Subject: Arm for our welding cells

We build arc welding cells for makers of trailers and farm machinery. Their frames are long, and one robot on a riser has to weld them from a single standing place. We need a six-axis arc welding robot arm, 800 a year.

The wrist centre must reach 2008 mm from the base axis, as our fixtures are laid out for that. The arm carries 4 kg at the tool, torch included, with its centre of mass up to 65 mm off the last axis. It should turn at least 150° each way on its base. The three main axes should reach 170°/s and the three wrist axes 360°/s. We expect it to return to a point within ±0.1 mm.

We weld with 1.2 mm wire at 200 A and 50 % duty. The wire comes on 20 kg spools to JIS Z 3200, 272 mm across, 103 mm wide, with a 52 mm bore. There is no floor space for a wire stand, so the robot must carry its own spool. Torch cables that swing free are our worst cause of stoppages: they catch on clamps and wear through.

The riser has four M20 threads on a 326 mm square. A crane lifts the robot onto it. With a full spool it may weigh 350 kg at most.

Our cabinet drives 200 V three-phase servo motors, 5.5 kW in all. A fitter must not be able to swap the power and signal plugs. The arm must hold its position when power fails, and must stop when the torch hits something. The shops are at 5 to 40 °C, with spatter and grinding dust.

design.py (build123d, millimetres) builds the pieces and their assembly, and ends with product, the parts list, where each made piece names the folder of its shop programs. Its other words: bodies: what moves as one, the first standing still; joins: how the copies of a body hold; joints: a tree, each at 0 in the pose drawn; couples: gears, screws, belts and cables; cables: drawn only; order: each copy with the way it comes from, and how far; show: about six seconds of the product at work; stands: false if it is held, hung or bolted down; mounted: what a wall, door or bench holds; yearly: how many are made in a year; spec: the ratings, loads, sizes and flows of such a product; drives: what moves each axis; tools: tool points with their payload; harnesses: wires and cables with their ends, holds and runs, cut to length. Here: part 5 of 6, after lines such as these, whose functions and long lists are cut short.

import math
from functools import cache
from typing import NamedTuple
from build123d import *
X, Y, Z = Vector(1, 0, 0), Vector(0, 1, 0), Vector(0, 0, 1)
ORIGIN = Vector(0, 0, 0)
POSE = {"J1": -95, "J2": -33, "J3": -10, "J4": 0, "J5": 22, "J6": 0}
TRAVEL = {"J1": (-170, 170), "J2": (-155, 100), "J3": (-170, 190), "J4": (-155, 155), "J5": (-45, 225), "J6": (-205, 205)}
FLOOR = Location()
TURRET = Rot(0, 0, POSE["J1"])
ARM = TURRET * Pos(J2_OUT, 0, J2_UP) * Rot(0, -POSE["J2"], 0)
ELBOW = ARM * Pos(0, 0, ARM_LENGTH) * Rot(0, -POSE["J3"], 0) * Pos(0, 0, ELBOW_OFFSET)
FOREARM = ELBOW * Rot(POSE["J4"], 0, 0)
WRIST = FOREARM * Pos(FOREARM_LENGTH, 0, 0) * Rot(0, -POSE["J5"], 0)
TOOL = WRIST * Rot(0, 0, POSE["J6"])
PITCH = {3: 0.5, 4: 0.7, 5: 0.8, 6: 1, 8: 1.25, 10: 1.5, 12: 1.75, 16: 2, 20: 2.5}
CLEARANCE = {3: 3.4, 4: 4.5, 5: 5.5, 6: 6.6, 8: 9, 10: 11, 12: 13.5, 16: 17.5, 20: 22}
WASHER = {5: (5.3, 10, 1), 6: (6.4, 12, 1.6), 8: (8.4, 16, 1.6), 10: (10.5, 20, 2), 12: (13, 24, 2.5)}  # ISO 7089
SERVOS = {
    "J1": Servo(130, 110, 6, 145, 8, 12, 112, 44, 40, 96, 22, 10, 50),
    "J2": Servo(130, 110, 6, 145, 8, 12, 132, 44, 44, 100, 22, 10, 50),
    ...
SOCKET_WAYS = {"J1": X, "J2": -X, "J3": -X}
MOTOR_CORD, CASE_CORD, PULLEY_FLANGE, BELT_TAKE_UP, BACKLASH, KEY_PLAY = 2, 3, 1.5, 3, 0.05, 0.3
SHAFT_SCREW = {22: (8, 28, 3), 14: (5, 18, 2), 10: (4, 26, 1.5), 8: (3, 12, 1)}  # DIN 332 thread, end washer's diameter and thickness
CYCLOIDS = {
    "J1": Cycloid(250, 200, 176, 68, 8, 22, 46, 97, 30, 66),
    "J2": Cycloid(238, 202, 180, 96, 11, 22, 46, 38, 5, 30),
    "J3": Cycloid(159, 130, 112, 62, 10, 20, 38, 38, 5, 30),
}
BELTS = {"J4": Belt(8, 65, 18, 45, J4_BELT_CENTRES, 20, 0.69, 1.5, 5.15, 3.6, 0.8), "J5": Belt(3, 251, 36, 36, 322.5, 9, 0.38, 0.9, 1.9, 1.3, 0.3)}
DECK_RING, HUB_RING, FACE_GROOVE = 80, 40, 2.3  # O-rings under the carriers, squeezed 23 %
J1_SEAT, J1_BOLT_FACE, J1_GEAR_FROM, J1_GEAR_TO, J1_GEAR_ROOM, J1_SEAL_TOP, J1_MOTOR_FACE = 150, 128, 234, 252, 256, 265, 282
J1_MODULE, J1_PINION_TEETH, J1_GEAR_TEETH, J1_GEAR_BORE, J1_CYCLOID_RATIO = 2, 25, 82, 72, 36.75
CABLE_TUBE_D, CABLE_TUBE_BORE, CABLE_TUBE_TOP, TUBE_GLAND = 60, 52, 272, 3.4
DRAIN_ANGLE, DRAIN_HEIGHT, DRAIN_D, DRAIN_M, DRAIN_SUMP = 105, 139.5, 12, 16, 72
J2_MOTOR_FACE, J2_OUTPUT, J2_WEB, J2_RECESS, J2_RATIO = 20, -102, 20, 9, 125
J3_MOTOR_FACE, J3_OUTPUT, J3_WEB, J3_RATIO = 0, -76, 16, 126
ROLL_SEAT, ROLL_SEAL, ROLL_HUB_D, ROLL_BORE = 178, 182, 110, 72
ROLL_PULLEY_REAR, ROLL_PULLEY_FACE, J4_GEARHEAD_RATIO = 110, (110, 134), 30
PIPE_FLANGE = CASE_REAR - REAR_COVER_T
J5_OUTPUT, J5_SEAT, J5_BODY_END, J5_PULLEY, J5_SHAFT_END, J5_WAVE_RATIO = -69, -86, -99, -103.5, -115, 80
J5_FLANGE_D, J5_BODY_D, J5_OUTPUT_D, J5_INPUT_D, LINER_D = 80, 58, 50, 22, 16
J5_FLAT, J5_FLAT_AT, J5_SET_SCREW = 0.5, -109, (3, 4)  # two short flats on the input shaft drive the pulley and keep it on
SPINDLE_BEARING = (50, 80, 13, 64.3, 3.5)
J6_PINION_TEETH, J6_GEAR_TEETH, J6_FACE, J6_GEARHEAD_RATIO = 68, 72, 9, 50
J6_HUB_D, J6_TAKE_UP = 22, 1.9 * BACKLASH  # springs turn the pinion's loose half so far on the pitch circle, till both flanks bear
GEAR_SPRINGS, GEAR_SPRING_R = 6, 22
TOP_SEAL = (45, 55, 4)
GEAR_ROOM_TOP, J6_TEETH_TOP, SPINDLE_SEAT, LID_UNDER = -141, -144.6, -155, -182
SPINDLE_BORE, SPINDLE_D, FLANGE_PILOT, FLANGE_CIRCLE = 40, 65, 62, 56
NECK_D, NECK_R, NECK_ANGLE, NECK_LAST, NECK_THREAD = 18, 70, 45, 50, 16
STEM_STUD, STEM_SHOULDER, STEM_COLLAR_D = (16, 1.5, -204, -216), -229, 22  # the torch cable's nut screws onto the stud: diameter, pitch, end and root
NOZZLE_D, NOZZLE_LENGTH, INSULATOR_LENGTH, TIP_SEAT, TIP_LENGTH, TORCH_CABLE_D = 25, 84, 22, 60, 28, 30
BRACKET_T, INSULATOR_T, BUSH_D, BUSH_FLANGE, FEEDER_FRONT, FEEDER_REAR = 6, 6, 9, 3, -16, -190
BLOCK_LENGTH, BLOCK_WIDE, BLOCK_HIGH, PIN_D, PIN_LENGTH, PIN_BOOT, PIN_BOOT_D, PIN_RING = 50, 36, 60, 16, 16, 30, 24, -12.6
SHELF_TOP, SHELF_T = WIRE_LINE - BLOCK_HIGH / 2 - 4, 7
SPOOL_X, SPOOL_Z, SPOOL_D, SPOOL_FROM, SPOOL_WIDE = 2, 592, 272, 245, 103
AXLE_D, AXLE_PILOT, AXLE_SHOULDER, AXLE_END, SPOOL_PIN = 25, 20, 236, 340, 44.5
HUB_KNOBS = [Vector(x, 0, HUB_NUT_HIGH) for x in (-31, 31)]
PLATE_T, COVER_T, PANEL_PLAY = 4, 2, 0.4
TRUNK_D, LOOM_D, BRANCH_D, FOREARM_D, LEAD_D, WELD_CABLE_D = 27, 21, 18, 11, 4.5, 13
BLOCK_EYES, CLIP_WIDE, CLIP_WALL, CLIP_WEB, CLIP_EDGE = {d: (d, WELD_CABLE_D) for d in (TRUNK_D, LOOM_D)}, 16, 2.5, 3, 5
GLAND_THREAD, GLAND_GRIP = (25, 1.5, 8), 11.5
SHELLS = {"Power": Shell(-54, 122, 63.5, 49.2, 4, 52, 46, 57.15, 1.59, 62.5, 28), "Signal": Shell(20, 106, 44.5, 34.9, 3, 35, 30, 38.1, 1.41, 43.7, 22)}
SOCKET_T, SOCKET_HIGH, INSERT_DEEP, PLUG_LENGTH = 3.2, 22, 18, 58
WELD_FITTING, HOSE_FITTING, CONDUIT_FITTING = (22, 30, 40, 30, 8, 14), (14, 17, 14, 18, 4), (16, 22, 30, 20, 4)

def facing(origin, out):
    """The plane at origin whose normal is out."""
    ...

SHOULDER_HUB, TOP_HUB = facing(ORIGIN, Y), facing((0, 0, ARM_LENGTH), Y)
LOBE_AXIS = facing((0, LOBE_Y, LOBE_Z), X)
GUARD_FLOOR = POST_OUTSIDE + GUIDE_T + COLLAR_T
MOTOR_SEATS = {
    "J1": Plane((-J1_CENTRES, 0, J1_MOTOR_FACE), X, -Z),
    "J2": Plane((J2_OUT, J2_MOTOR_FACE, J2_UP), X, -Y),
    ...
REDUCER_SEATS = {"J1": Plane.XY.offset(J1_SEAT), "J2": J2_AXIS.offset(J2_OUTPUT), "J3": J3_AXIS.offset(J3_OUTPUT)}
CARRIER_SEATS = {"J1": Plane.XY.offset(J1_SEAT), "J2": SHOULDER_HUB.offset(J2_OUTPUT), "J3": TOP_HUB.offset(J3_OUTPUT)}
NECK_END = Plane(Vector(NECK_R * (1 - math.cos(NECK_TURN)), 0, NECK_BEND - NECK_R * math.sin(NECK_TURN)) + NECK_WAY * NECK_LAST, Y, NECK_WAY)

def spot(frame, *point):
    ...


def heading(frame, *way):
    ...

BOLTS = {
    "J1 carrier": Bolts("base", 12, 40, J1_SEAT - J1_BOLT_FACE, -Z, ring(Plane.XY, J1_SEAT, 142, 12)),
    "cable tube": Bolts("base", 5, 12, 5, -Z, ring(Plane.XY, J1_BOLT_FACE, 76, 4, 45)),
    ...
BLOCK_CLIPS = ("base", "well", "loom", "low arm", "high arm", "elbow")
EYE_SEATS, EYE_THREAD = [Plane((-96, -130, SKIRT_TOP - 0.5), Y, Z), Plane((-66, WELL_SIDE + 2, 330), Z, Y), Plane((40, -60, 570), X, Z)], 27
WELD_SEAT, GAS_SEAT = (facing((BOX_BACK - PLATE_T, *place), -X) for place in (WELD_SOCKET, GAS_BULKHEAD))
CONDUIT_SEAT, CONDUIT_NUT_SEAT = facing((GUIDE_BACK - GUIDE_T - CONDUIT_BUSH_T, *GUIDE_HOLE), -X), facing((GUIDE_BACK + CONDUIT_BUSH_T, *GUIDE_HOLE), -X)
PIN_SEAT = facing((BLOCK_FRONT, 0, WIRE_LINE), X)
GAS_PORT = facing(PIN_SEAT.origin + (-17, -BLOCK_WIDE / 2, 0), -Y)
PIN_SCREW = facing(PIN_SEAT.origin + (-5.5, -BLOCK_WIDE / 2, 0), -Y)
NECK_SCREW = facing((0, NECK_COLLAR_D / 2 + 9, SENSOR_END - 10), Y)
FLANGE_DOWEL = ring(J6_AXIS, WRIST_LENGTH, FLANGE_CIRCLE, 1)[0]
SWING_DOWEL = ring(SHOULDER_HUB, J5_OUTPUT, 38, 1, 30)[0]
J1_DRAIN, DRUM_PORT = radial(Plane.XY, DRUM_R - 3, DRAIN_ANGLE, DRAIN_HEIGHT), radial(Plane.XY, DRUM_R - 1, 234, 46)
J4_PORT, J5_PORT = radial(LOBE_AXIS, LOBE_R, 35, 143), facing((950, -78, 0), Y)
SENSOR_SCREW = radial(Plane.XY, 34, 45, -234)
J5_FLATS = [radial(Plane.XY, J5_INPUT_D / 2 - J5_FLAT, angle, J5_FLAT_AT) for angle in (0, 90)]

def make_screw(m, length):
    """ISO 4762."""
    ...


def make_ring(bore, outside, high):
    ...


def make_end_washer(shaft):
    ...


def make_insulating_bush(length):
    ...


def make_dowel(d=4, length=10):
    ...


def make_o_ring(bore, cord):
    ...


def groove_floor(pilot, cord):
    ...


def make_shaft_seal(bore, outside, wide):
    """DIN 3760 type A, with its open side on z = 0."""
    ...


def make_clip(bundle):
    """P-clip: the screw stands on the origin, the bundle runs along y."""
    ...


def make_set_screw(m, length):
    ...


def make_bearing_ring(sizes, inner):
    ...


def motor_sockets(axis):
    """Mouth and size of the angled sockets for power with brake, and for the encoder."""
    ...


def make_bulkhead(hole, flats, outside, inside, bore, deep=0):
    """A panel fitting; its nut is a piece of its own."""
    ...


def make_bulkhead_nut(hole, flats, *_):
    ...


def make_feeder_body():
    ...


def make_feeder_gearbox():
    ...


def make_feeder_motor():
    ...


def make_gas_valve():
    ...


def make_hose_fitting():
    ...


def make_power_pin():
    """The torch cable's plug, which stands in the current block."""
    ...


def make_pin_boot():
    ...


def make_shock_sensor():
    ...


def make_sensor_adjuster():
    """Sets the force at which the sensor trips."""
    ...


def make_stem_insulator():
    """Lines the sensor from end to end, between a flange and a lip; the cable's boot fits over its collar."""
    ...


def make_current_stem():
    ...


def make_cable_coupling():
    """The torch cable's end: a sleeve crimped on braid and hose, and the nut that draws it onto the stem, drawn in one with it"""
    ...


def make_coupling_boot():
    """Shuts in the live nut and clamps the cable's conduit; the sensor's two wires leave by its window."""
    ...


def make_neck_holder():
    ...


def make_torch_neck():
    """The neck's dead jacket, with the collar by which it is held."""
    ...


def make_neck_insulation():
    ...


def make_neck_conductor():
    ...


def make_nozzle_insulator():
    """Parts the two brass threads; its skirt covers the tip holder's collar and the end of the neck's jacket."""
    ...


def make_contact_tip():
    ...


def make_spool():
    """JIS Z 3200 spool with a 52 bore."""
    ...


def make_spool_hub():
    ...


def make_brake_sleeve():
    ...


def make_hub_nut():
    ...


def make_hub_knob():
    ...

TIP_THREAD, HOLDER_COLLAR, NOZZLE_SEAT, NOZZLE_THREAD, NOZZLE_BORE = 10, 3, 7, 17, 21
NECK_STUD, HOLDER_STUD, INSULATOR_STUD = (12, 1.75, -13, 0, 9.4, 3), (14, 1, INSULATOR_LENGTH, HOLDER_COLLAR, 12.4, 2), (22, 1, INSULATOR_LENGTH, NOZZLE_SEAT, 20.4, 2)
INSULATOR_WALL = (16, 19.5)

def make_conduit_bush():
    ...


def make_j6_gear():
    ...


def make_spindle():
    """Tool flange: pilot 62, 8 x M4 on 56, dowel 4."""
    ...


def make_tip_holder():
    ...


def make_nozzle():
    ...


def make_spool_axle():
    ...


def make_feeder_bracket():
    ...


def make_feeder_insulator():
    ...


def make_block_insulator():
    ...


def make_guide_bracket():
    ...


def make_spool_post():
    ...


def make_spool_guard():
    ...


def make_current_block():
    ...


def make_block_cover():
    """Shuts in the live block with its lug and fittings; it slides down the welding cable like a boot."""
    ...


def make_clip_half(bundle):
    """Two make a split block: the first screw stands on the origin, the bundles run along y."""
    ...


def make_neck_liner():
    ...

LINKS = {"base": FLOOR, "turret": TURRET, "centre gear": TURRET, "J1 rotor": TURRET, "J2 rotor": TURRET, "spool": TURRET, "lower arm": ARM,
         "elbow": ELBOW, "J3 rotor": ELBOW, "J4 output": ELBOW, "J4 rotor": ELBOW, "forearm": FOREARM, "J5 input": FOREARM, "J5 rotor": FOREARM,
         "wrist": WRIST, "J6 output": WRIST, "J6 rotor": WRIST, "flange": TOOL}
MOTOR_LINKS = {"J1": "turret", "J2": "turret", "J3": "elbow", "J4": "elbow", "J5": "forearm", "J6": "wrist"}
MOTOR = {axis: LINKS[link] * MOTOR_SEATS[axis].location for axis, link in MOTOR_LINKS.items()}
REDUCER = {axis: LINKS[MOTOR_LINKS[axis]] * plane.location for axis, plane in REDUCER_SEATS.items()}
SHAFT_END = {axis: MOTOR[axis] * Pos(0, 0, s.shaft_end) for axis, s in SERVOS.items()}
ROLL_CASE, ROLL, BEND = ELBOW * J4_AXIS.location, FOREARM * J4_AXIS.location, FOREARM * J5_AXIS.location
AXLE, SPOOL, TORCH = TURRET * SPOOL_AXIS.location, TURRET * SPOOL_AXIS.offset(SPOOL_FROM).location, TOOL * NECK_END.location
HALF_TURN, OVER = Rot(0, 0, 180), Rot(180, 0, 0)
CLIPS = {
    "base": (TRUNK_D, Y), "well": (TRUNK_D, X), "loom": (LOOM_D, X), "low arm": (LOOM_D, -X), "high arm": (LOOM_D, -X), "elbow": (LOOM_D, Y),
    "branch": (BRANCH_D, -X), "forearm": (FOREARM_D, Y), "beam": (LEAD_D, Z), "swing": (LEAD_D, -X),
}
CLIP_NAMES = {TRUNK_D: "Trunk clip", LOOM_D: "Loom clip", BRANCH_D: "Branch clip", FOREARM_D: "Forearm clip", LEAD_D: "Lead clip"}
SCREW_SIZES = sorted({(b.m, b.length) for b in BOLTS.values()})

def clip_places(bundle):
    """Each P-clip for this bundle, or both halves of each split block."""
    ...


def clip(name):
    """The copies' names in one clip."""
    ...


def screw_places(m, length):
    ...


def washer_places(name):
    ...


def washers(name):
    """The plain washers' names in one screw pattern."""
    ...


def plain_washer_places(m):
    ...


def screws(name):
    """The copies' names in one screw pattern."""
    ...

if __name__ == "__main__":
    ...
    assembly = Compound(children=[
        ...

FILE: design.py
        SHAFT_END["J6"] * make_end_washer(10),  # End washer 4-1
        WRIST * Pos(0, 0, SPINDLE_SEAT) * OVER * make_bearing_ring(SPINDLE_BEARING, False),  # Spindle bearing outer ring-1
        TOOL * Pos(0, 0, SPINDLE_SEAT) * OVER * make_bearing_ring(SPINDLE_BEARING, True),  # Spindle bearing inner ring-1
        WRIST * Pos(0, 0, LID_UNDER + 8) * OVER * make_shaft_seal(SPINDLE_D, 80, 8),  # J6 shaft seal-1
        WRIST * Pos(0, 0, GEAR_ROOM_TOP) * make_shaft_seal(*TOP_SEAL),  # J6 upper seal-1
        TOOL * Rot(0, 0, (180 + math.degrees(J6_TAKE_UP)) / J6_GEAR_TEETH) * make_j6_gear(),  # J6 gear-1
        TOOL * make_spindle(),  # Spindle-1
        TOOL * Pos(FLANGE_DOWEL - Z * 4.5) * make_dowel(),  # Dowel-2
        WRIST * facing(SWING_DOWEL - Y * 4.5, Y).location * make_dowel(),  # Dowel-3
        TOOL * make_shock_sensor(),  # Shock sensor-1
        TOOL * SENSOR_SCREW.location * make_sensor_adjuster(),  # Sensor adjuster-1
        TOOL * make_stem_insulator(),  # Stem insulator-1
        TOOL * make_current_stem(),  # Current stem-1
        TOOL * make_cable_coupling(),  # Cable coupling-1
        TOOL * make_coupling_boot(),  # Coupling boot-1
        TOOL * make_neck_holder(),  # Neck holder-1
        TOOL * NECK_SCREW.location * make_set_screw(6, 10),  # Set screw-1
        TOOL * make_torch_neck(),  # Torch neck-1
        TOOL * make_neck_insulation(),  # Neck insulation-1
        TOOL * make_neck_conductor(),  # Neck conductor-1
        TOOL * make_neck_liner(),  # Neck liner-1
        TORCH * make_tip_holder(),  # Tip holder-1
        TORCH * make_nozzle_insulator(),  # Nozzle insulator-1
        TORCH * Pos(0, 0, HOLDER_COLLAR) * make_ring(HOLDER_STUD[0], INSULATOR_WALL[0], INSULATOR_LENGTH - HOLDER_COLLAR),  # Insulator inner thread-1
        TORCH * Pos(0, 0, NOZZLE_SEAT) * make_ring(INSULATOR_WALL[1], INSULATOR_STUD[0], INSULATOR_LENGTH - NOZZLE_SEAT),  # Insulator outer thread-1
        TORCH * make_nozzle(),  # Nozzle-1
        TORCH * Pos(0, 0, TIP_SEAT) * make_contact_tip(),  # Contact tip-1
        ELBOW * make_feeder_bracket(),  # Feeder bracket-1
        ELBOW * make_feeder_insulator(),  # Feeder insulator-1
        *[place * Pos(0, 0, WASHER[6][2]) * make_insulating_bush(BRACKET_T) for place in washer_places("feeder")],  # Insulating bush
        *[place * Pos(0, 0, WASHER[6][2]) * make_insulating_bush(BLOCK_LENGTH) for place in washer_places("current block")],  # Block bush
        ELBOW * make_block_insulator(),  # Block insulator-1
        ELBOW * make_block_cover(),  # Block cover-1
        ELBOW * make_feeder_body(),  # Feeder body-1
        ELBOW * make_feeder_gearbox(),  # Feeder gearbox-1
        ELBOW * make_feeder_motor(),  # Feeder motor-1
        ELBOW * make_gas_valve(),  # Gas valve-1
        ELBOW * make_current_block(),  # Current block-1
        ELBOW * GAS_PORT.location * make_hose_fitting(),  # Hose fitting-1
        ELBOW * PIN_SEAT.location * make_power_pin(),  # Power pin-1
        ELBOW * PIN_SEAT.location * make_pin_boot(),  # Pin boot-1
        ELBOW * PIN_SEAT.offset(PIN_RING).location * make_o_ring(groove_floor(PIN_D, MOTOR_CORD), MOTOR_CORD),  # Pin O-ring-1
        ELBOW * PIN_SCREW.offset(1).location * make_set_screw(6, 10),  # Set screw-2
        TURRET * make_spool_post(),  # Spool post-1
        TURRET * make_guide_bracket(),  # Guide bracket-1
        TURRET * CONDUIT_SEAT.location * make_bulkhead(*CONDUIT_FITTING),  # Conduit fitting-1
        *[TURRET * plane.location * make_conduit_bush() for plane in (-CONDUIT_SEAT, CONDUIT_NUT_SEAT)],  # Conduit bush
        TURRET * CONDUIT_NUT_SEAT.offset(PLATE_T).location * make_bulkhead_nut(*CONDUIT_FITTING),  # Conduit fitting nut-1
        AXLE * make_spool_axle(),  # Spool axle-1
        AXLE * Pos(0, 0, GUARD_FLOOR) * make_spool_guard(),  # Spool guard-1
        AXLE * Pos(0, 0, AXLE_END + 0.5) * make_end_washer(22),  # End washer 8-2
        SPOOL * make_brake_sleeve(),  # Hub brake sleeve-1
        SPOOL * make_spool_hub(),  # Spool hub-1
        SPOOL * make_spool(),  # Spool-1
        SPOOL * Pos(0, 0, 6) * make_ring(144, SPOOL_D - 8, SPOOL_WIDE - 12),  # Welding wire-1
        SPOOL * Pos(0, 0, SPOOL_WIDE) * make_hub_nut(),  # Hub nut-1
        *[SPOOL * Pos(p + Z * SPOOL_WIDE) * make_hub_knob() for p in HUB_KNOBS],  # Hub knob
        *[place * make_clip_half(TRUNK_D) for _, place in clip_places(TRUNK_D)],  # Trunk clip
        *[place * make_clip_half(LOOM_D) for _, place in clip_places(LOOM_D)],  # Loom clip
        *[place * make_clip(BRANCH_D) for _, place in clip_places(BRANCH_D)],  # Branch clip
        *[place * make_clip(FOREARM_D) for _, place in clip_places(FOREARM_D)],  # Forearm clip
        *[place * make_clip(LEAD_D) for _, place in clip_places(LEAD_D)],  # Lead clip
        *[place * make_ring(*WASHER[5]) for place in plain_washer_places(5)],  # Washer M5
        *[place * make_ring(*WASHER[6]) for place in plain_washer_places(6)],  # Washer M6
        *[place * make_ring(*WASHER[8]) for place in plain_washer_places(8)],  # Washer M8
        *[place * make_ring(*WASHER[10]) for place in plain_washer_places(10)],  # Washer M10
        *[place * make_ring(*WASHER[12]) for place in plain_washer_places(12)],  # Washer M12
        *[place * make_screw(3, 6) for place in screw_places(3, 6)],  # Screw M3x6
        *[place * make_screw(3, 8) for place in screw_places(3, 8)],  # Screw M3x8
        *[place * make_screw(3, 12) for place in screw_places(3, 12)],  # Screw M3x12
        *[place * make_screw(4, 8) for place in screw_places(4, 8)],  # Screw M4x8
        *[place * make_screw(4, 10) for place in screw_places(4, 10)],  # Screw M4x10
        *[place * make_screw(4, 12) for place in screw_places(4, 12)],  # Screw M4x12
        *[place * make_screw(4, 16) for place in screw_places(4, 16)],  # Screw M4x16
        *[place * make_screw(4, 50) for place in screw_places(4, 50)],  # Screw M4x50
        *[place * make_screw(5, 8) for place in screw_places(5, 8)],  # Screw M5x8
        *[place * make_screw(5, 10) for place in screw_places(5, 10)],  # Screw M5x10
        *[place * make_screw(5, 12) for place in screw_places(5, 12)],  # Screw M5x12
        *[place * make_screw(5, 16) for place in screw_places(5, 16)],  # Screw M5x16
        *[place * make_screw(5, 20) for place in screw_places(5, 20)],  # Screw M5x20
        *[place * make_screw(5, 25) for place in screw_places(5, 25)],  # Screw M5x25
        *[place * make_screw(5, 30) for place in screw_places(5, 30)],  # Screw M5x30
        *[place * make_screw(5, 35) for place in screw_places(5, 35)],  # Screw M5x35
        *[place * make_screw(5, 40) for place in screw_places(5, 40)],  # Screw M5x40
        *[place * make_screw(5, 80) for place in screw_places(5, 80)],  # Screw M5x80
        *[place * make_screw(6, 8) for place in screw_places(6, 8)],  # Screw M6x8
        *[place * make_screw(6, 16) for place in screw_places(6, 16)],  # Screw M6x16
        *[place * make_screw(6, 25) for place in screw_places(6, 25)],  # Screw M6x25
        *[place * make_screw(6, 30) for place in screw_places(6, 30)],  # Screw M6x30
        *[place * make_screw(6, 70) for place in screw_places(6, 70)],  # Screw M6x70
        *[place * make_screw(8, 12) for place in screw_places(8, 12)],  # Screw M8x12
        *[place * make_screw(8, 16) for place in screw_places(8, 16)],  # Screw M8x16
        *[place * make_screw(8, 20) for place in screw_places(8, 20)],  # Screw M8x20
        *[place * make_screw(8, 25) for place in screw_places(8, 25)],  # Screw M8x25
        *[place * make_screw(8, 30) for place in screw_places(8, 30)],  # Screw M8x30
        *[place * make_screw(8, 70) for place in screw_places(8, 70)],  # Screw M8x70
        *[place * make_screw(10, 30) for place in screw_places(10, 30)],  # Screw M10x30
        *[place * make_screw(10, 40) for place in screw_places(10, 40)],  # Screw M10x40
        *[place * make_screw(12, 40) for place in screw_places(12, 40)],  # Screw M12x40
    ])


# ---- Pieces

WHITE, BLACK_PAINT = "#e9e8d8 paint", "#1c1c1e paint"
IRON, DUCTILE, A356, ALUMINIUM = "cast iron", "ductile iron", "aluminium A356", "aluminium 6061-T6"
STEEL, GEAR_STEEL, BRASS, POM = "mild steel S235", "alloy steel 42CrMo4", "brass C360", "acetal (POM)"
MADE = {
    "Base": (IRON, WHITE), "Turret": (DUCTILE, WHITE),
    **dict.fromkeys(("Lower arm", "Elbow housing", "Forearm tube", "Forearm beam", "Beam cover", "Swing arm", "Gear case lid", "Motor cover"), (A356, WHITE)),
    **dict.fromkeys(("Bottom cover", "Connector plate", "Junction cover", "Arm cover", "Seal retainer", "Lobe cap", "Rear cover", "J4 drive plate", "Swing cover",
                     "Spool post", "Guide bracket"), (STEEL, WHITE)),
    **dict.fromkeys(("J5 motor plate", "Feeder bracket", "Spool axle"), (STEEL, "zinc steel")),
    **dict.fromkeys(("Centre gear", "J1 pinion", "J6 pinion", "J6 pinion ring", "J6 gear"), (GEAR_STEEL, "steel")),
    **dict.fromkeys(("Spindle", "Cable tube", "Seal sleeve"), (GEAR_STEEL, "blackened steel")),
    **dict.fromkeys(("Guide pipe", "Divider", "Cable liner", "Conduit bush"), (POM, "black plastic")),
    "Cable hood": ("PA12", "black plastic"), "Block cover": ("PA6-GF30", "black plastic"),
    **dict.fromkeys(("Feeder insulator", "Block insulator"), ("phenolic laminate", "#5a3a22 plastic")),
    "Roll pulley": (ALUMINIUM, "aluminium"), "Type plate": ("stainless steel 304", "steel"), "Battery board": ("FR4", "green plastic"), "Spool guard": ("PETG", "clear"),
    "Current block": (BRASS, "brass"), "Tip holder": (BRASS, "brass"), "Nozzle": ("copper", "chrome"),
    "Stop pin": ("structural steel S355", "blackened steel"), "Belt eccentric": ("free-cutting steel 11SMnPb30", "zinc steel"), "Gear spring": ("spring steel", "steel"),
    **dict.fromkeys(("Trunk clip", "Loom clip"), ("PA6", "black plastic")),
}
MOTOR_WATTS = {"J1": 1500, "J2": 2000, "J3": 750, "J4": 200, "J5": 150, "J6": 100}
MOTOR_RPM = {130: (2000, 4500), 60: (3000, 6000), 40: (3000, 6000)}  # rated and highest, by frame
MOTOR_GRAMS = {"J1": (5000, 1500, 350, 1750), "J2": (6100, 1500, 380, 2150), "J3": (3700, 1400, 330, 1300), "J4": (640, 380, 70, 220), "J5": (490, 220, 50, 160), "J6": (290, 170, 35, 75)}
REDUCER_RATINGS = {"J1": (980, 7400, 10800, 1300), "J2": (1570, 8600, 13400, 330), "J3": (410, 2900, 3400, 230)}  # N m; grams of case, carrier and input gear


def listed(vector):
    return [round(v, 4) + 0 for v in vector]


def thread(d, start, end, male=False, pitch=0):
    start, end = (Z * p if isinstance(p, (int, float)) else p for p in (start, end))
    return {"male": male, "d": d, "pitch": pitch or PITCH[d], "from": listed(start), "to": listed(end)}


def stud_thread(d, pitch, end, shoulder, _, wide, male=True):
    return thread(d, shoulder + math.copysign(wide, end - shoulder), end, male, pitch)


def threads_for(name, place=FLOOR):
    b = BOLTS[name].within(place)
    return [thread(b.m, p, p - b.out * (b.length - b.grip + 3)) for p in b.points]


def unit(bought, parts):
    """The parts of one bought unit, each with finish, material, grams and its threads."""
    return {name: {"bought": bought, "finish": finish, "material": material, "grams": grams, **({"threads": threads} if threads else {})}
            for name, (finish, material, grams, *threads) in parts.items()}


def servo_unit(axis):
    s, plane, (stator, brake, encoder, rotor) = SERVOS[axis], MOTOR_SEATS[axis], MOTOR_GRAMS[axis]
    (rated, highest), shaft = MOTOR_RPM[s.frame], threads_for(f"{axis} shaft", plane)
    name = f"AC servo motor {MOTOR_WATTS[axis]} W 200 V, {rated} rpm (at most {highest}), frame {s.frame}, with shaft seal, 24 V brake and absolute encoder"
    parts = {f"{axis} stator": (BLACK_PAINT, "steel", stator), f"{axis} brake": (BLACK_PAINT, "steel", brake), f"{axis} encoder": (BLACK_PAINT, "aluminium", encoder),
             f"{axis} rotor": ("steel", "steel", rotor, *([] if s.gearhead else shaft))}
    if s.gearhead:
        ratio, case, carrier = {"J4": (J4_GEARHEAD_RATIO, 600, 400), "J6": (J6_GEARHEAD_RATIO, 170, 110)}[axis]
        name += f", and precision planetary gearbox {ratio}:1, backlash 1 arcmin"
        parts |= {f"{axis} gearhead": (BLACK_PAINT, "steel", case, *threads_for(f"{axis} gearhead", plane)), f"{axis} planet carrier": ("steel", "steel", carrier, *shaft)}
    return unit(name, parts)

def cycloid_unit(axis, ratio):
    rated, case, carrier, gear = REDUCER_RATINGS[axis]
    return {f"{axis} case O-ring": {"bought": f"ORING {groove_floor(CYCLOIDS[axis].body, CASE_CORD)}x{CASE_CORD}"},
            **unit(f"two-stage cycloidal reducer {ratio}:1, {rated} N m, with main bearings and seal",
                   {f"{axis} reducer case": ("steel", "steel", case), f"{axis} input gear": ("steel", "steel", gear, *threads_for("centre gear", REDUCER_SEATS[axis]) * (axis == "J1")),
                    f"{axis} reducer carrier": ("blackened steel", "steel", carrier, *threads_for(f"{axis} carrier", CARRIER_SEATS[axis]))})}


def belt_drive(axis, belt_grams, pulley_grams, grooves="stock grooves"):
    b = BELTS[axis]
    return {**unit(f"timing belt HTD {b.pitch}M, polyurethane with steel cords, {b.width} wide, endless, {b.pitch * b.teeth} long", {f"{axis} belt": ("black rubber", "rubber", belt_grams)}),
            **unit(f"timing pulley HTD {b.pitch}M, {b.small} teeth, {grooves}, bore {SERVOS[axis].shaft} H7 with keyway", {f"{axis} motor pulley": ("aluminium", "aluminium", pulley_grams)})}


def fitting_unit(name, bought, sizes, finish, grams, *more):
    hole, inside = sizes[0], sizes[3]
    return {**unit(bought, {name: (finish, "brass", grams, thread(hole, 0, -inside, True, 1.5), *more)}),
            **unit(f"lock nut M{hole}x1.5, {sizes[1]} across flats", {f"{name} nut": ("brass", "brass", round(sizes[1] ** 2 / 60), thread(hole, -PLATE_T, -PLATE_T - 5, pitch=1.5))})}


def connector(name, insert, contacts, *grams):
    s = SHELLS[name]
    return {**unit(f"round panel socket MS3102A{insert}, {contacts}",
                   {f"{name} socket": ("aluminium", "aluminium", grams[0], thread(s.thread, 6, SOCKET_HIGH, True, s.pitch)), f"{name} insert": ("grey plastic", "PC", grams[1])}),
            **unit(f"round cable plug MS3106A{insert} with cable clamp", {f"{name} plug": ("aluminium", "aluminium", grams[2], thread(s.thread, 9, SOCKET_HIGH, pitch=s.pitch))})}


PIECES = {
    **{name: {"folder": name.lower().replace(" ", "_"), "material": material, "finish": finish} for name, (material, finish) in MADE.items()},
    **{name: part for axis in SERVOS for name, part in servo_unit(axis).items()},
    **cycloid_unit("J1", J1_CYCLOID_RATIO), **cycloid_unit("J2", J2_RATIO), **cycloid_unit("J3", J3_RATIO),
    **belt_drive("J4", 70, 95, f"zero-backlash grooves {BELTS['J4'].groove} wide, cut to order"), **belt_drive("J5", 16, 32),
    **unit(f"short hollow-shaft strain wave reducer {J5_WAVE_RATIO}:1, size 17, high-torque type, 29 N m, with crossed roller bearing, seals and two flats on the input shaft",
           {"J5 circular spline": ("steel", "steel", 210), "J5 flexspline": ("steel", "steel", 230, *threads_for("J5 output", SHOULDER_HUB)), "J5 wave generator": ("steel", "steel", 140)}),
    **unit(f"timing pulley HTD 3M, 36 teeth, bore {J5_INPUT_D} H7, tapped for two M3 set screws at 90 degrees",
           {"Bend pulley": ("aluminium", "aluminium", 21, *(thread(J5_SET_SCREW[0], flat.offset(5).origin, flat.offset(J5_FLAT).origin) for flat in J5_FLATS))}),
    **unit("crossed roller bearing 80 x 165 x 22, bolted rings, sealed", {"Roll bearing outer ring": ("steel", "steel", 1479), "Roll bearing inner ring": ("steel", "steel", 1121)}),
    **unit("crossed roller bearing 50 x 80 x 13, split outer ring, 20.9 kN", {"Spindle bearing outer ring": ("steel", "steel", 157), "Spindle bearing inner ring": ("steel", "steel", 113)}),
    **unit("rotary shaft seal 60 x 80 x 8, type A, nbr", {"J1 shaft seal": ("black rubber", "rubber", 26)}),
    **unit("rotary shaft seal 115 x 130 x 12, type A, nbr", {"J4 shaft seal": ("black rubber", "rubber", 52)}),
    **unit("rotary shaft seal 65 x 80 x 8, type A, nbr", {"J6 shaft seal": ("black rubber", "rubber", 21)}),
    **unit("rotary shaft seal 45 x 55 x 4, type A, nbr", {"J6 upper seal": ("black rubber", "rubber", 5)}),
    **unit("blanking plug for a 6 mm hole, head 20", {"Blanking plug": ("black rubber", "rubber", 1)}),
    **unit("urethane buffer 40 x 22, stud M8", {"J2 buffer": ("#d6b23a plastic", "rubber", 50, thread(8, 0, -12, True))}),
    **unit("eye bolt DIN580 M16, 700 kg, steel C15E, zinc-plated", {"Eye bolt": ("zinc steel", "steel", 280, thread(16, 0, -EYE_THREAD, True))}),
    **unit("straight cone-head grease fitting M6", {"Grease nipple": ("zinc steel", "steel", 3, thread(6, 0, -5.5, True))}),
    **{name: {"bought": f"cushioned harness clamp for {d} mm, M5", "finish": "zinc steel", "material": "steel", "grams": 4 + d // 2} for d, name in CLIP_NAMES.items() if d not in BLOCK_EYES},
    **{f"End washer {m}": {"bought": f"shaft end washer {CLEARANCE[m]} x {d} x {t}", "finish": "zinc steel", "material": "steel"} for m, d, t in SHAFT_SCREW.values()},
    **connector("Power", "36-7", "7 contacts size 12 for 23 A and 40 size 16 for 13 A, 500 V", 70, 60, 190), **connector("Signal", "24-28", "24 contacts size 16", 32, 26, 90),
    **fitting_unit("Weld socket", "welding cable panel socket 35-70, 400 A, insulated and keyed", WELD_FITTING, "black plastic", 130, *threads_for("socket lug", WELD_SEAT)),
    **unit("tubular cable lug 70 mm2, M8, angled 90 degrees", {"Angle lug": ("zinc steel", "copper", 45)}),
    **unit("tubular cable lug 70 mm2, M8", {"Straight lug": ("zinc steel", "copper", 40)}),
    **unit("insulating terminal boot for an angled 70 mm2 lug", {"Lug boot": ("black rubber", "rubber", 8)}),
    **unit("conical spring washer M8, DIN 6796, 8.4 x 18 x 2", {"Lug spring washer": ("zinc steel", "spring steel", 3)}),  # drawn pressed flat
    **fitting_unit("Gas bulkhead", "push-in bulkhead fitting for 6 mm hose", HOSE_FITTING, "chrome", 25),
    **fitting_unit("Conduit fitting", "wire conduit bulkhead coupling", CONDUIT_FITTING, "chrome", 80),
    **unit("four-roll robot wire feeder with insulated rolls and wire guides, 48 V 100 W motor with encoder",
           {"Feeder body": (BLACK_PAINT, "aluminium", 1900, *threads_for("feeder"), *threads_for("current block"), *(thread(4, p, p - Z * SHELF_T) for p in BOLTS["block cover"].points)),
            "Feeder gearbox": ("#8c8c8a paint", "aluminium", 1100, *threads_for("feeder motor")), "Feeder motor": (BLACK_PAINT, "steel", 1300)}),
    **unit("solenoid gas valve 2/2, 24 V 5 W, push-in ports 6 mm", {"Gas valve": ("#8c8c8a paint", "aluminium", 220)}),
    **unit("push-in fitting M5 for 6 mm hose", {"Hose fitting": ("chrome", "brass", 6, thread(5, 0, -4, True))}),
    **unit("power pin of the coaxial torch cable, 350 A", {"Power pin": ("brass", "brass", 100), "Pin boot": ("black plastic", "PA6", 6)}),
    **unit("torch end of the coaxial torch cable, 350 A, with union nut M16x1.5",
           {"Cable coupling": ("brass", "brass", 55, thread(STEM_STUD[0], STEM_STUD[3] + 1, STEM_STUD[2], pitch=STEM_STUD[1])), "Coupling boot": ("black plastic", "PA6", 15)}),
    **unit("torch shock sensor, normally closed 24 V switch on a two-pin socket, with an insulated, gas-tight current stem for 350 A",
           {"Shock sensor": (BLACK_PAINT, "aluminium", 470), "Sensor adjuster": ("chrome", "steel", 2), "Stem insulator": ("black plastic", "PPS-GF40", 65),
            "Current stem": ("brass", "brass", 240, thread(STEM_STUD[0], STEM_STUD[3], STEM_STUD[2], True, STEM_STUD[1])),
            "Neck holder": ("aluminium", "aluminium", 40, thread(6, NECK_SCREW.offset(-2).origin, NECK_SCREW.offset(-9).origin))}),
    **unit("air-cooled swan neck 350 A, 45 degrees, with an insulated jacket",
           {"Torch neck": ("chrome", "stainless steel 304", 78), "Neck insulation": ("white plastic", "glass", 11),
            "Neck conductor": ("copper", "copper", 160, thread(12, NECK_END.origin, NECK_END.offset(-NECK_THREAD).origin))}),
    **unit("nozzle insulator 350 A, glass-mica ceramic for 500 C, with brass threads",
           {"Nozzle insulator": ("white plastic", "ceramic", 11), "Insulator inner thread": ("brass", "brass", 7, thread(HOLDER_STUD[0], 2, INSULATOR_LENGTH - HOLDER_COLLAR, pitch=1)),
            "Insulator outer thread": ("brass", "brass", 10, thread(INSULATOR_STUD[0], 0, INSULATOR_LENGTH - NOZZLE_SEAT, True, 1))}),
    **unit("coiled steel neck liner 4 x 1.8 for 1.2 wire, with nipple", {"Neck liner": ("steel", "spring steel", 18)}),
    **unit("contact tip M6 x 28 for 1.2 wire, CuCrZr", {"Contact tip": ("copper", "copper", 11, thread(6, 0, -7, True))}),
    **unit("spool hub 52 with friction brake", {"Hub brake sleeve": ("black plastic", "PA6", 90),
                                                "Spool hub": ("black plastic", "PA6", 190, thread(48, SPOOL_WIDE - 1, SPOOL_WIDE + 14, True, 3))}),
    **unit("spool hub nut M48x3", {"Hub nut": ("black plastic", "PA6", 70, thread(48, 0, 16, pitch=3), *(thread(6, p, p - Z * 13) for p in HUB_KNOBS))}),
    **unit("nylon thumb screw M6 x 10, head 34", {"Hub knob": ("white plastic", "PA6", 11, thread(6, 0, -10, True))}),
    **unit("spool of copper-coated welding wire 1.2, 20 kg", {"Spool": ("black plastic", "PS", 750), "Welding wire": ("copper", "steel", 20000)}),
    "Motor O-ring": {"bought": f"ORING {groove_floor(SERVOS['J1'].pilot, MOTOR_CORD)}x{MOTOR_CORD}"},
    **{f"{name} O-ring": {"bought": f"ORING {bore}x{CASE_CORD}"} for name, bore in (("Deck", DECK_RING), ("Hub", HUB_RING), ("Tube", CABLE_TUBE_D))},
    "Pin O-ring": {"bought": f"ORING {groove_floor(PIN_D, MOTOR_CORD)}x{MOTOR_CORD}"},
    **{f"Washer M{m}": {"bought": f"ISO7089 M{m}"} for m in WASHER},
    "Standoff": {"bought": "STANDOFF M3x12"}, "Dowel": {"bought": "ISO2338 4x10"},
    **unit("diamond locating pin, hardened and ground, shank 8 p6 x 10, head 8 g6 x 10, lands 1 wide", {"Carrier dowel": ("steel", "steel", 6)}),
    **unit("cable gland M25x1.5 with a slit seal, for leads with plugs", {"Cable gland": ("black plastic", "PA6", 12, thread(GLAND_THREAD[0], 0, -GLAND_THREAD[2], True, GLAND_THREAD[1]))}),
    "Port plug": {"bought": "ISO4026 M6x6"}, "Drain plug": {"bought": f"ISO4026 M{DRAIN_M}x{DRAIN_M}"},
    "Set screw": {"bought": "ISO4026 M6x10"}, "Divider screw": {"bought": "ISO10642 M4x12"}, "Pulley set screw": {"bought": "ISO4026 M{}x{}".format(*J5_SET_SCREW)},
    **unit("spring lock washer M5, DIN 127 B, 5.1 x 9.2 x 1.2", {"Earth lock washer": ("zinc steel", "spring steel", 0.4)}),  # drawn closed
    **unit("flanged insulating sleeve for M6, epoxy glass laminate G10, short", {"Insulating bush": ("#b9b56a plastic", "FR4", 1.2)}),
    **unit("flanged insulating sleeve for M6, epoxy glass laminate G10, long", {"Block bush": ("#b9b56a plastic", "FR4", 3.2)}),
    **{f"Screw M{m}x{length}": {"bought": f"ISO4762 M{m}x{length}", "finish": "blackened steel"} for m, length in SCREW_SIZES},
}
PIECES["Tip holder"]["threads"] = [stud_thread(*NECK_STUD), stud_thread(*HOLDER_STUD)]
PIECES["Nozzle"]["threads"] = [stud_thread(*INSULATOR_STUD, male=False)]
PIECES["Neck liner"]["flexible"] = True


# ---- Bodies, joints and drives


def copies(*names):
    """Name stands for Name-1, and (Name, n) for its first n copies."""
    return [copy for name in names for copy in ([f"{name[0]}-{k + 1}" for k in range(name[1])] if isinstance(name, tuple) else
                                                [name if name[0] == "@" or name.rpartition("-")[2].isdigit() else f"{name}-1"])]


def motor_case(axis):
    return [f"{axis} {part}" for part in ("stator", "brake", "encoder", "gearhead")[: 3 + bool(SERVOS[axis].gearhead)]]


FEEDER = ("Feeder body", "Feeder gearbox", "Feeder motor")
SENSOR = ("Shock sensor", "Sensor adjuster", "Stem insulator", "Current stem", "Neck holder")
COUPLING = ("Cable coupling", "Coupling boot")
NECK, INSULATOR = ("Torch neck", "Neck insulation", "Neck conductor"), ("Nozzle insulator", "Insulator inner thread", "Insulator outer thread")
MEMBERS = {
    "base": ["Base"],
    "turret": ["Turret", "J1 reducer case", "J2 reducer case", "J1 case O-ring", "J2 case O-ring", ("Motor O-ring", 2), "J1 shaft seal", *motor_case("J1"), *motor_case("J2"),
               "Junction cover", ("J2 buffer", 2), ("Eye bolt", 3), ("Grease nipple", 2), "Spool post", "Guide bracket", "Conduit fitting", "Conduit fitting nut", "Spool axle",
               ("Conduit bush", 2), "Spool guard", "Hub brake sleeve", "End washer 8-2"],
    "centre gear": ["Centre gear", "J1 input gear"],
    "J1 rotor": ["J1 rotor", "J1 pinion", "End washer 8"],
    "J2 rotor": ["J2 rotor", "J2 input gear"],
    "spool": ["Spool hub", "Spool", "Welding wire", "Hub nut", ("Hub knob", 2)],
    "lower arm": ["Lower arm", "Arm cover", "J2 reducer carrier", "J3 reducer carrier", "Grease nipple-3", "Grease nipple-4", ("Hub O-ring", 2), "Earth lock washer-3",
                  "Carrier dowel-2", "Carrier dowel-3"],
    "elbow": ["Elbow housing", "J3 reducer case", "J3 case O-ring", "Motor O-ring-3", *motor_case("J3"), *motor_case("J4"), "Roll bearing outer ring", "J4 shaft seal", "Seal retainer",
              "Lobe cap", "Rear cover", "J4 drive plate", "J4 belt", "Guide pipe", "Divider", "Divider screw", "Feeder bracket", "Feeder insulator", ("Insulating bush", 4), *FEEDER, "Gas valve",
              "Current block", "Hose fitting", "Power pin", "Pin boot", "Pin O-ring", "Set screw-2", "Block insulator", ("Block bush", 2), "Block cover", "Blanking plug", "Port plug",
              "Belt eccentric", "Straight lug", "Lug spring washer-2"],
    "J3 rotor": ["J3 rotor", "J3 input gear"],
    "J4 output": ["J4 planet carrier", "J4 motor pulley", "End washer 5"],
    "J4 rotor": ["J4 rotor"],
    "forearm": ["Forearm tube", "Roll bearing inner ring", "Roll pulley", "Dowel", "Forearm beam", "Beam cover", "Cable gland", "J5 motor plate", *motor_case("J5"), "J5 belt",
                "J5 circular spline", "Seal sleeve", "Port plug-2"],
    "J5 input": ["J5 wave generator", "Bend pulley", ("Pulley set screw", 2)],
    "J5 rotor": ["J5 rotor", "J5 motor pulley", "End washer 3"],
    "wrist": ["Swing arm", "J5 flexspline", "Cable liner", "Swing cover", "Gear case lid", "Motor cover", "Cable hood", *motor_case("J6"), "Spindle bearing outer ring", "J6 shaft seal",
              "J6 upper seal", "Dowel-3", "Port plug-3", "Port plug-4"],
    "J6 output": ["J6 planet carrier", "J6 pinion", "J6 pinion ring", ("Gear spring", GEAR_SPRINGS), "End washer 4"],
    "J6 rotor": ["J6 rotor"],
    "flange": ["Spindle", "Spindle bearing inner ring", "J6 gear", "Dowel-2", *SENSOR, *COUPLING, "Set screw", *NECK, "Tip holder", *INSULATOR, "Nozzle", "Neck liner", "Contact tip"],
}
BODIES = {link: [*copies(*names), *(part for c in CLIPS if BOLTS[f"{c} clip"].link == link for part in clip(c)),
                 *(s for key, b in BOLTS.items() if b.link == link for s in screws(key) + washers(key))]
          for link, names in MEMBERS.items()}


def at(frame, *point):
    return listed(spot(frame, *point))


def way(frame, *direction):
    return [round(v, 7) + 0 for v in heading(frame, *direction)]


def hinge(name, on, moves, frame, axis=Z, **more):
    limits = {"range": [end - POSE[name] for end in TRAVEL[name]]} if name in TRAVEL else {}
    return {"name": name, "type": "hinge", "on": on, "moves": moves, "at": at(frame, ORIGIN), "axis": way(frame, axis), **limits, **more}


JOINTS = [
    hinge("J1", "base", "turret", REDUCER["J1"]),
    hinge("J2", "turret", "lower arm", REDUCER["J2"], -Z),
    hinge("J3", "lower arm", "elbow", REDUCER["J3"], -Z),
    hinge("J4", "elbow", "forearm", ROLL * Pos(0, 0, ROLL_SEAT)),
    hinge("J5", "forearm", "wrist", BEND * Pos(0, 0, J5_OUTPUT), -Z),
    hinge("J6", "wrist", "flange", TOOL * Pos(0, 0, SPINDLE_SEAT)),
    hinge("centre gear", "turret", "centre gear", TURRET * Pos(0, 0, J1_GEAR_FROM)),
    hinge("J4 output", "elbow", "J4 output", MOTOR["J4"]),
    hinge("J5 input", "forearm", "J5 input", BEND * Pos(0, 0, J5_PULLEY), -Z),
    hinge("J6 output", "wrist", "J6 output", MOTOR["J6"]),
    *(hinge(f"{axis} rotor", link, f"{axis} rotor", MOTOR[axis]) for axis, link in MOTOR_LINKS.items()),
    hinge("spool", "turret", "spool", SPOOL, holds_by=["Hub brake sleeve-1", "Spool hub-1"]),
]


def couple(follows, drive, between, **how):
    return {"follows": follows, "drive": drive, "between": copies(*between), **how}


COUPLES = [
    couple("centre gear", "J1", ("J1 input gear", "J1 reducer carrier"), ratio=-J1_CYCLOID_RATIO, unit=True),
    couple("J1 rotor", "centre gear", ("J1 pinion", "Centre gear"), ratio=J1_GEAR_TEETH / J1_PINION_TEETH),
    couple("J2 rotor", "J2", ("J2 input gear", "J2 reducer carrier"), ratio=J2_RATIO, unit=True),
    couple("J3 rotor", "J3", ("J3 input gear", "J3 reducer carrier"), ratio=-J3_RATIO, unit=True),
    couple("J4 output", "J4", ("J4 motor pulley", "Roll pulley"), belt="J4 belt-1"),
    couple("J4 rotor", "J4 output", ("J4 rotor", "J4 planet carrier"), ratio=J4_GEARHEAD_RATIO, unit=True),
    couple("J5 input", "J5", ("J5 wave generator", "J5 flexspline"), ratio=-J5_WAVE_RATIO, unit=True),
    couple("J5 rotor", "J5 input", ("J5 motor pulley", "Bend pulley"), belt="J5 belt-1"),
    couple("J6 output", "J6", ("J6 pinion", "J6 gear"), ratio=J6_GEAR_TEETH / J6_PINION_TEETH),
    couple("J6 rotor", "J6 output", ("J6 rotor", "J6 planet carrier"), ratio=J6_GEARHEAD_RATIO, unit=True),
]
# Rated and peak N m, and deg/s: motor x ratio x efficiency, but no more than J4's belt, J5's reducer and J6's key bear; the drivers' current limits are set to the peaks
AXIS_RATINGS = {"J1": (690, 2050, 195), "J2": (1010, 3000, 200), "J3": (380, 1020, 200), "J4": (28, 50, 420), "J5": (26, 56, 420), "J6": (7, 12, 600)}


# ---- Order of assembly


def start(*names):
    return {"put": copies(*names)}


def put(frame, side, travel, *names):
    return {"put": copies(*names), "from": way(frame, side), "travel": travel}


def fasten(*patterns):
    """Screws, each after its plain washer."""
    return [put(LINKS[BOLTS[name].link], BOLTS[name].out, BOLTS[name].length + 1, *names) for name in patterns for names in (washers(name), screws(name)) if names]


def mount(pattern, travel, *names):
    """Puts a piece on from the side of its screws, and then the screws."""
    return [put(LINKS[BOLTS[pattern].link], BOLTS[pattern].out, travel, *names), *fasten(pattern)]


def split_block(name):
    b = BOLTS[f"{name} clip"]
    return [*(put(LINKS[b.link], b.out, 60, half) for half in clip(name)), *fasten(f"{name} clip")]


def group(name, *steps):
    return {"group": name, "steps": list(steps)}


def servo(axis):
    return [*motor_case(axis), f"{axis} rotor", *[f"{axis} planet carrier"] * bool(SERVOS[axis].gearhead)]


def shaft_wheel(axis, wheel):
    return [put(MOTOR[axis], Z, SERVOS[axis].shaft_end, wheel), *mount(f"{axis} shaft", 10, f"End washer {SHAFT_SCREW[SERVOS[axis].shaft][0]}")]


def main_drive(axis, number):
    """The reducer with its O-ring, and the motor with its O-ring and input gear."""
    reducer = [start(f"{axis} reducer case", f"{axis} reducer carrier", *["J1 input gear"] * (axis == "J1")), put(REDUCER[axis], Z, 60, f"{axis} case O-ring")]
    motor = [start(*servo(axis)), put(MOTOR[axis], Z, 55, f"Motor O-ring-{number}")]
    if axis == "J1":
        return [group("J1 reducer", *reducer, *mount("centre gear", 20, "Centre gear")), group("J1 motor", *motor, *shaft_wheel(axis, "J1 pinion"))]
    return [group(f"{axis} reducer", *reducer), group(f"{axis} motor", *motor, *mount(f"{axis} shaft", 50, f"{axis} input gear"))]


ORDER = [
    *main_drive("J1", 1), *main_drive("J2", 2), *main_drive("J3", 3),
    group("turret", start("Turret"), put(TURRET, -Z, 100, "J1 shaft seal"), *mount("J1 case", 100, "@J1 reducer"), *fasten("J1 outlet", "J2 outlet"),
          put(TURRET, Z, 50, "Eye bolt", "Eye bolt-3", "J2 buffer-2"), put(TURRET, Y, 30, "Eye bolt-2", "Grease nipple-2"), put(TURRET, X, 20, "J2 buffer"),
          {"put": ["Grease nipple-1"], "path": [way(TURRET, Z * 150), way(TURRET, X * -280)]}),
    group("elbow", start("Elbow housing"), *mount("J3 case", 70, "@J3 reducer"), *mount("roll bearing", 90, "Roll bearing outer ring", "Roll bearing inner ring"),
          put(ELBOW, X, 50, "J4 shaft seal"), *mount("seal ring", 40, "Seal retainer"), *fasten("J3 outlet"),
          put(ELBOW, X, 10, "Blanking plug"), put(ELBOW, J4_PORT.z_dir, 10, "Port plug")),
    group("lower arm", start("Lower arm"), put(ARM, Y, 40, ("Hub O-ring", 2), "Carrier dowel-2", "Carrier dowel-3")),
    group("cable tube", start("Cable tube"), put(FLOOR, Z, 150, "Tube O-ring")),
    group("power pin", start("Power pin", "Pin boot"), put(ELBOW, -X, 10, "Pin O-ring")),
    group("J4 drive", start(*servo("J4")), *mount("J4 gearhead", 50, "J4 drive plate"), *shaft_wheel("J4", "J4 motor pulley")),
    group("rear cover", start("Guide pipe"), put(ELBOW, -X, 80, "Divider"), put(ELBOW, Y, 15, "Divider screw"), put(ELBOW, X, 130, "Rear cover"), *fasten("guide pipe")),
    group("tube", start("Forearm tube"), put(FOREARM, -X, 35, "Seal sleeve")),
    group("J5 drive", start("J5 motor plate"), *mount("J5 motor", 30, *servo("J5"))),
    group("J5 reducer", start("J5 circular spline", "J5 flexspline", "J5 wave generator"), put(FOREARM, -Y, 20, "Bend pulley"),
          *(put(BEND, flat.z_dir, 10, f"Pulley set screw-{k}") for k, flat in enumerate(J5_FLATS, 1))),
    group("beam", start("Forearm beam"), put(FOREARM, -X, 15, "Dowel", "Cable gland"), *mount("J5 case", 50, "@J5 reducer"), *mount("J5 plate", 110, "@J5 drive"),
          put(FOREARM, -Y, 20, "J5 belt"), *shaft_wheel("J5", "J5 motor pulley"), *mount("beam clip", 20, *clip("beam")), put(FOREARM, Y, 10, "Port plug-2")),
    group("spindle", start("Spindle"), put(TOOL, Z, 40, "Spindle bearing outer ring", "Spindle bearing inner ring"), put(TOOL, Z, 25, "J6 gear"), put(TOOL, -Z, 10, "Dowel-2")),
    group("split pinion", start("J6 pinion"), put(WRIST, -Z, 20, ("Gear spring", GEAR_SPRINGS)), put(WRIST, -Z, 20, "J6 pinion ring")),
    group("wrist", start("Swing arm"), put(WRIST, -Y, 10, "Dowel-3"), put(WRIST, -Z, 40, "J6 upper seal"), put(WRIST, Z, 40, *servo("J6")), *fasten("J6 gearhead"),
          *shaft_wheel("J6", "@split pinion"), put(WRIST, -Z, 45, "@spindle"), put(WRIST, Y, 10, "Port plug-3", "Port plug-4"),
          *mount("lid", 65, "Gear case lid"), put(WRIST, -Z, 60, "J6 shaft seal"), *mount("swing clip", 20, *clip("swing"))),
    group("connector plate", start("Connector plate"), put(FLOOR, -X, 15, ("Standoff", 6)), *(step for name in SHELLS for step in mount(f"{name} socket", 25, f"{name} socket", f"{name} insert")),
          put(FLOOR, -X, 35, "Weld socket", "Gas bulkhead"), put(FLOOR, X, 35, "Weld socket nut", "Gas bulkhead nut"), *mount("board", 30, "Battery board"),
          put(FLOOR, X, 10, "Angle lug"), *mount("socket lug", 35, "Lug spring washer"), put(FLOOR, X, 45, "Lug boot")),
    group("feeder", start(*FEEDER), *fasten("feeder motor"), put(ELBOW, -Z, 10, "Feeder insulator"), put(ELBOW, -Z, 10, "Feeder bracket"), put(ELBOW, -Z, 10, ("Insulating bush", 4)),
          *fasten("feeder"), *mount("gas valve", 10, "Gas valve"), *mount("branch clip", 20, *clip("branch")),
          put(ELBOW, X, 85, "Block insulator"), put(ELBOW, X, 80, "Current block"), put(ELBOW, X, 80, ("Block bush", 2)), *fasten("current block"),
          put(ELBOW, -Y, 10, "Hose fitting"), put(ELBOW, X, 18, "@power pin"), put(ELBOW, -Y, 12, "Set screw-2")),
    group("sensor", start(*SENSOR), put(TOOL, Z, 20, *COUPLING)),  # coupled and plugged where the torch cable hangs out of the spindle
    group("spool holder", start("Spool post"), put(TURRET, Y, 10, "Guide bracket"), put(TURRET, Y, 10, "Spool axle"), *fasten("axle"),
          put(TURRET, -X, 10, "Conduit bush"), put(TURRET, X, 10, "Conduit bush-2"), put(TURRET, -X, 25, "Conduit fitting"), put(TURRET, X, 10, "Conduit fitting nut")),
    start("Base"), put(FLOOR, Z, 100, "Stop pin", "Deck O-ring", "Carrier dowel"), *fasten("J1 stop"), put(FLOOR, J1_DRAIN.z_dir, 15, "Drain plug"),
    put(FLOOR, DRUM_PORT.z_dir, 20, "Drain plug-2"), put(FLOOR, -Y, 10, "Type plate"), *fasten("frame earth"),
    put(FLOOR, Z, 60, "@turret"), *fasten("J1 carrier"), *mount("cable tube", 280, "@cable tube"),
    *mount("J1 motor", 200, "@J1 motor"), *mount("J2 case", 240, "@J2 reducer"), *mount("J2 motor", 130, "@J2 motor"),
    put(ARM, -Y, 170, "@lower arm"), *fasten("J2 carrier"),
    put(ELBOW, Y, 40, "@elbow"), *fasten("J3 carrier"), put(ARM, -Y, 60, "Grease nipple-3", "Grease nipple-4"), *mount("J3 motor", 90, "@J3 motor"),
    put(FOREARM, X, 60, "@tube"), *mount("roll pulley", 70, "Roll pulley"), put(ELBOW, -X, 40, "J4 belt"),
    {"put": ["@J4 drive"], "path": [way(ELBOW, -LOBE_AXIS.origin.normalized() * 8), way(ELBOW, X * -50)]}, *mount("eccentric", 10, "Belt eccentric"), *fasten("drive plate"),
    *mount("rear cover", 130, "@rear cover"), *mount("forearm clip", 20, *clip("forearm")), *mount("lobe cap", 20, "Lobe cap"),
    *mount("bracket", 20, "@feeder"), put(FOREARM, X, 40, "@beam"),  # the wrist's leads are drawn through the gland, and its nut is tightened, before the beam goes home
    *fasten("beam lugs", "beam ear"), *mount("J5 output", 20, "@wrist"), put(WRIST, Y, 80, "Cable liner"),
    *mount("junction cover", 40, "Junction cover"), *mount("connector plate", 70, "@connector plate"),
    put(ELBOW, -Y, 10, "Straight lug"), *mount("block lug", 10, "Lug spring washer-2"),
    *(step for name in BLOCK_CLIPS for step in split_block(name)), *fasten("cover clip"),
    *mount("earth", 20, ("Earth lock washer", 2)), *mount("arm earth", 30, "Earth lock washer-3"),
    *mount("block cover", 90, "Block cover"), *mount("bottom cover", 15, "Bottom cover"), *mount("arm cover", 10, "Arm cover"), *mount("beam cover", 15, "Beam cover"),
    *mount("swing cover", 100, "Swing cover"), put(WRIST, Z, 125, "Motor cover"), *fasten("motor cover"), put(WRIST, X, 90, "Cable hood"), *fasten("hood"),
    *mount("sensor", 80, "@sensor"), put(TOOL, -Z, 65, *NECK), put(TOOL, Y, 12, "Set screw"),
    {"put": ["Neck liner-1"], "in_place": "threaded"}, put(TORCH, Z, 70, "Tip holder"), put(TORCH, Z, 70, *INSULATOR), put(TORCH, Z, 10, "Contact tip"), put(TORCH, Z, 90, "Nozzle"),
    *mount("post", 100, "@spool holder"), *mount("guard", 130, "Spool guard"), put(TURRET, Y, 120, "Hub brake sleeve", "Spool hub"), *mount("spool brake", 30, "End washer 8-2"),
    put(TURRET, Y, 130, "Spool", "Welding wire"), put(TURRET, Y, 20, "Hub nut"), put(TURRET, Y, 12, ("Hub knob", 2)), put(FLOOR, -X, 15, "Power plug", "Signal plug"),
]


# ---- Wiring. The cabinet holds the fuses, the six drivers, the brake outputs and the two-channel stop circuit, which cuts drives and arc.
# 200 V three-phase, driver to motor: J1 7.5 A, J2 10 A, J3 5 A, J4 1.6 A, J5 1.4 A, J6 1.1 A, and three times that in a start; power socket, arm harness, and on through the forearm and wrist harnesses.
# 24 V, brake output to brake: J1 to J3 0.8 A each, J4 to J6 0.3 A each; gas valve 0.2 A; power socket, arm harness.
# 5 V 0.5 A and one twisted data pair for each encoder: signal socket, signal harness, battery board, arm harness; 3.6 V from the board's cell backs them up.
# The encoders' screens meet on the battery board, which is earthed through its standoffs, and go on through the signal socket.
# 48 V 2.5 A and 24 V, feed driver to the feeder's motor and encoder: power socket, arm harness.
# Protective earth: one core to each motor's frame, one to a screw of its own in the base, and one from a second screw there to the lower arm.
# 24 V stop input: power socket, arm harness, socket in the pin's boot, two wires of their own in the torch cable, plug on the shock sensor, whose switch opens in a crash.
# Welding current, 200 A at 50 % duty for 1.2 wire: weld socket, weld cable, current block, torch cable, current stem, neck conductor; it returns through the work.

MOTOR_WIRES = {"J1": (1.5, 7.5, 0.8, 8.6), "J2": (2.5, 10, 0.8, 9.6), "J3": (0.75, 5, 0.8, 7.2),
               "J4": (0.25, 1.6, 0.3, 5.2), "J5": (0.25, 1.4, 0.3, 5.2), "J6": (0.25, 1.1, 0.3, 5.2)}  # mm2, motor and brake amps, cable's diameter
ENCODER_CABLE, FINE_ENCODER_CABLE = ({"kind": f"5x{core} screened twisted-pair robot cable", "d": d} for core, d in ((0.14, 4.5), (0.08, 3.4)))
ROUND_PLUGS = {"Power": "heavy-duty 47", "Signal": "heavy-duty 24"}
WRIST_PLUGS = ("Micro-Fit 2x3", "JST GH 6")  # under the covers only
MOTOR_PLUGS = {**dict.fromkeys(SOCKET_WAYS, ("M23 6", "M12 8")), "J4": ("M17 7", "M12 8"), "J5": WRIST_PLUGS, "J6": WRIST_PLUGS}
POWER_CORES = {"U": "red", "V": "white", "W": "black", "PE": "green-yellow", "BRAKE_P": "orange", "BRAKE_N": "grey"}
# The contacts of these cores in each kind of plug; in the round ones PE lies on the earth contact, which leads and is bonded to the shell
POWER_CONTACTS = {"M23 6": (1, 2, 6, 3, 4, 5), "M17 7": (1, 2, 3, 7, 4, 5), "M12 power 6": (1, 2, 3, 6, 4, 5), WRIST_PLUGS[0]: (1, 2, 3, 4, 5, 6)}
FEEDER_CORES = [("FEED_P", "red 0.5 mm2", 2.5), ("FEED_N", "black 0.5 mm2", 2.5), ("FEED_24V", "orange", 0.1), ("FEED_0V", "grey", 0.1),
                ("FEED_A", "blue", 0.01), ("FEED_B", "violet", 0.01)]
GAS_NETS, SENSOR_NETS = ("GAS_P", "GAS_N"), ("SHOCK_A", "SHOCK_B")
HEAVY_PINS = ["J2_U", "J2_V", "J2_W", "J2_PE", "J1_U", "J1_V", "J1_W"]  # on the seven size 12 contacts, which take up to 3.3 mm2
POWER_PINS = list(dict.fromkeys([*HEAVY_PINS, *(f"{axis}_{name}" for axis in SERVOS for name in POWER_CORES), *(core[0] for core in FEEDER_CORES), *GAS_NETS, *SENSOR_NETS, "PE"]))


def power_pin(net):
    return str(POWER_PINS.index(net) + 1)


def end(on, by, frame, plane, **more):
    return {"on": copies(on)[0], "by": by, "at": at(frame, plane.origin), "out": way(frame, plane.z_dir), "row": way(frame, plane.x_dir), **more}


def lug(on, pattern, leaves, screw=0):
    b = BOLTS[pattern]
    return end(on, f"ring M{b.m}", LINKS[b.link], Plane(b.points[screw] + leaves * 0.2, b.out, leaves))


def motor_ends(axis):
    """J5's sockets open sideways, into the free room under the beam's cover."""
    mouths = [Plane(mouth.origin + (0, -4, -5), X, -Y) if axis == "J5" else mouth for mouth, _ in motor_sockets(axis)]
    return {f"{axis} {part}": end(f"{axis} {part}", plug, MOTOR[axis], mouth, keyed="lead length and axis sleeve") for part, plug, mouth in zip(("stator", "encoder"), MOTOR_PLUGS[axis], mouths)}


def wrist_coupling(side, other):
    """One half of the inline pairs under the beam's cover, at which wrist and J5 belt come off."""
    return {f"{part} coupling": {"by": plug, "body": "forearm", "at": at(FOREARM, *place), "out": way(FOREARM, X * side), "row": way(FOREARM, Z), "mates": f"{other}.{part} coupling"}
            for part, plug, place in zip(("stator", "encoder"), WRIST_PLUGS, WRIST_COUPLING)}


def elbow_coupling(side, other):
    """One half of the inline pairs behind the elbow, at which forearm and J4 belt come off; the thin cores are doubled over in their crimps."""
    return {name: {"by": plug, "body": "elbow", "at": at(ELBOW, PIPE_FLANGE - 15, 2, z), "out": way(ELBOW, Y * side), "row": way(ELBOW, Z), "mates": f"{other}.{name}",
                   "keyed": "lead length and axis sleeve", "after": "@beam"} for name, (plug, z, _) in ELBOW_COUPLING.items()}
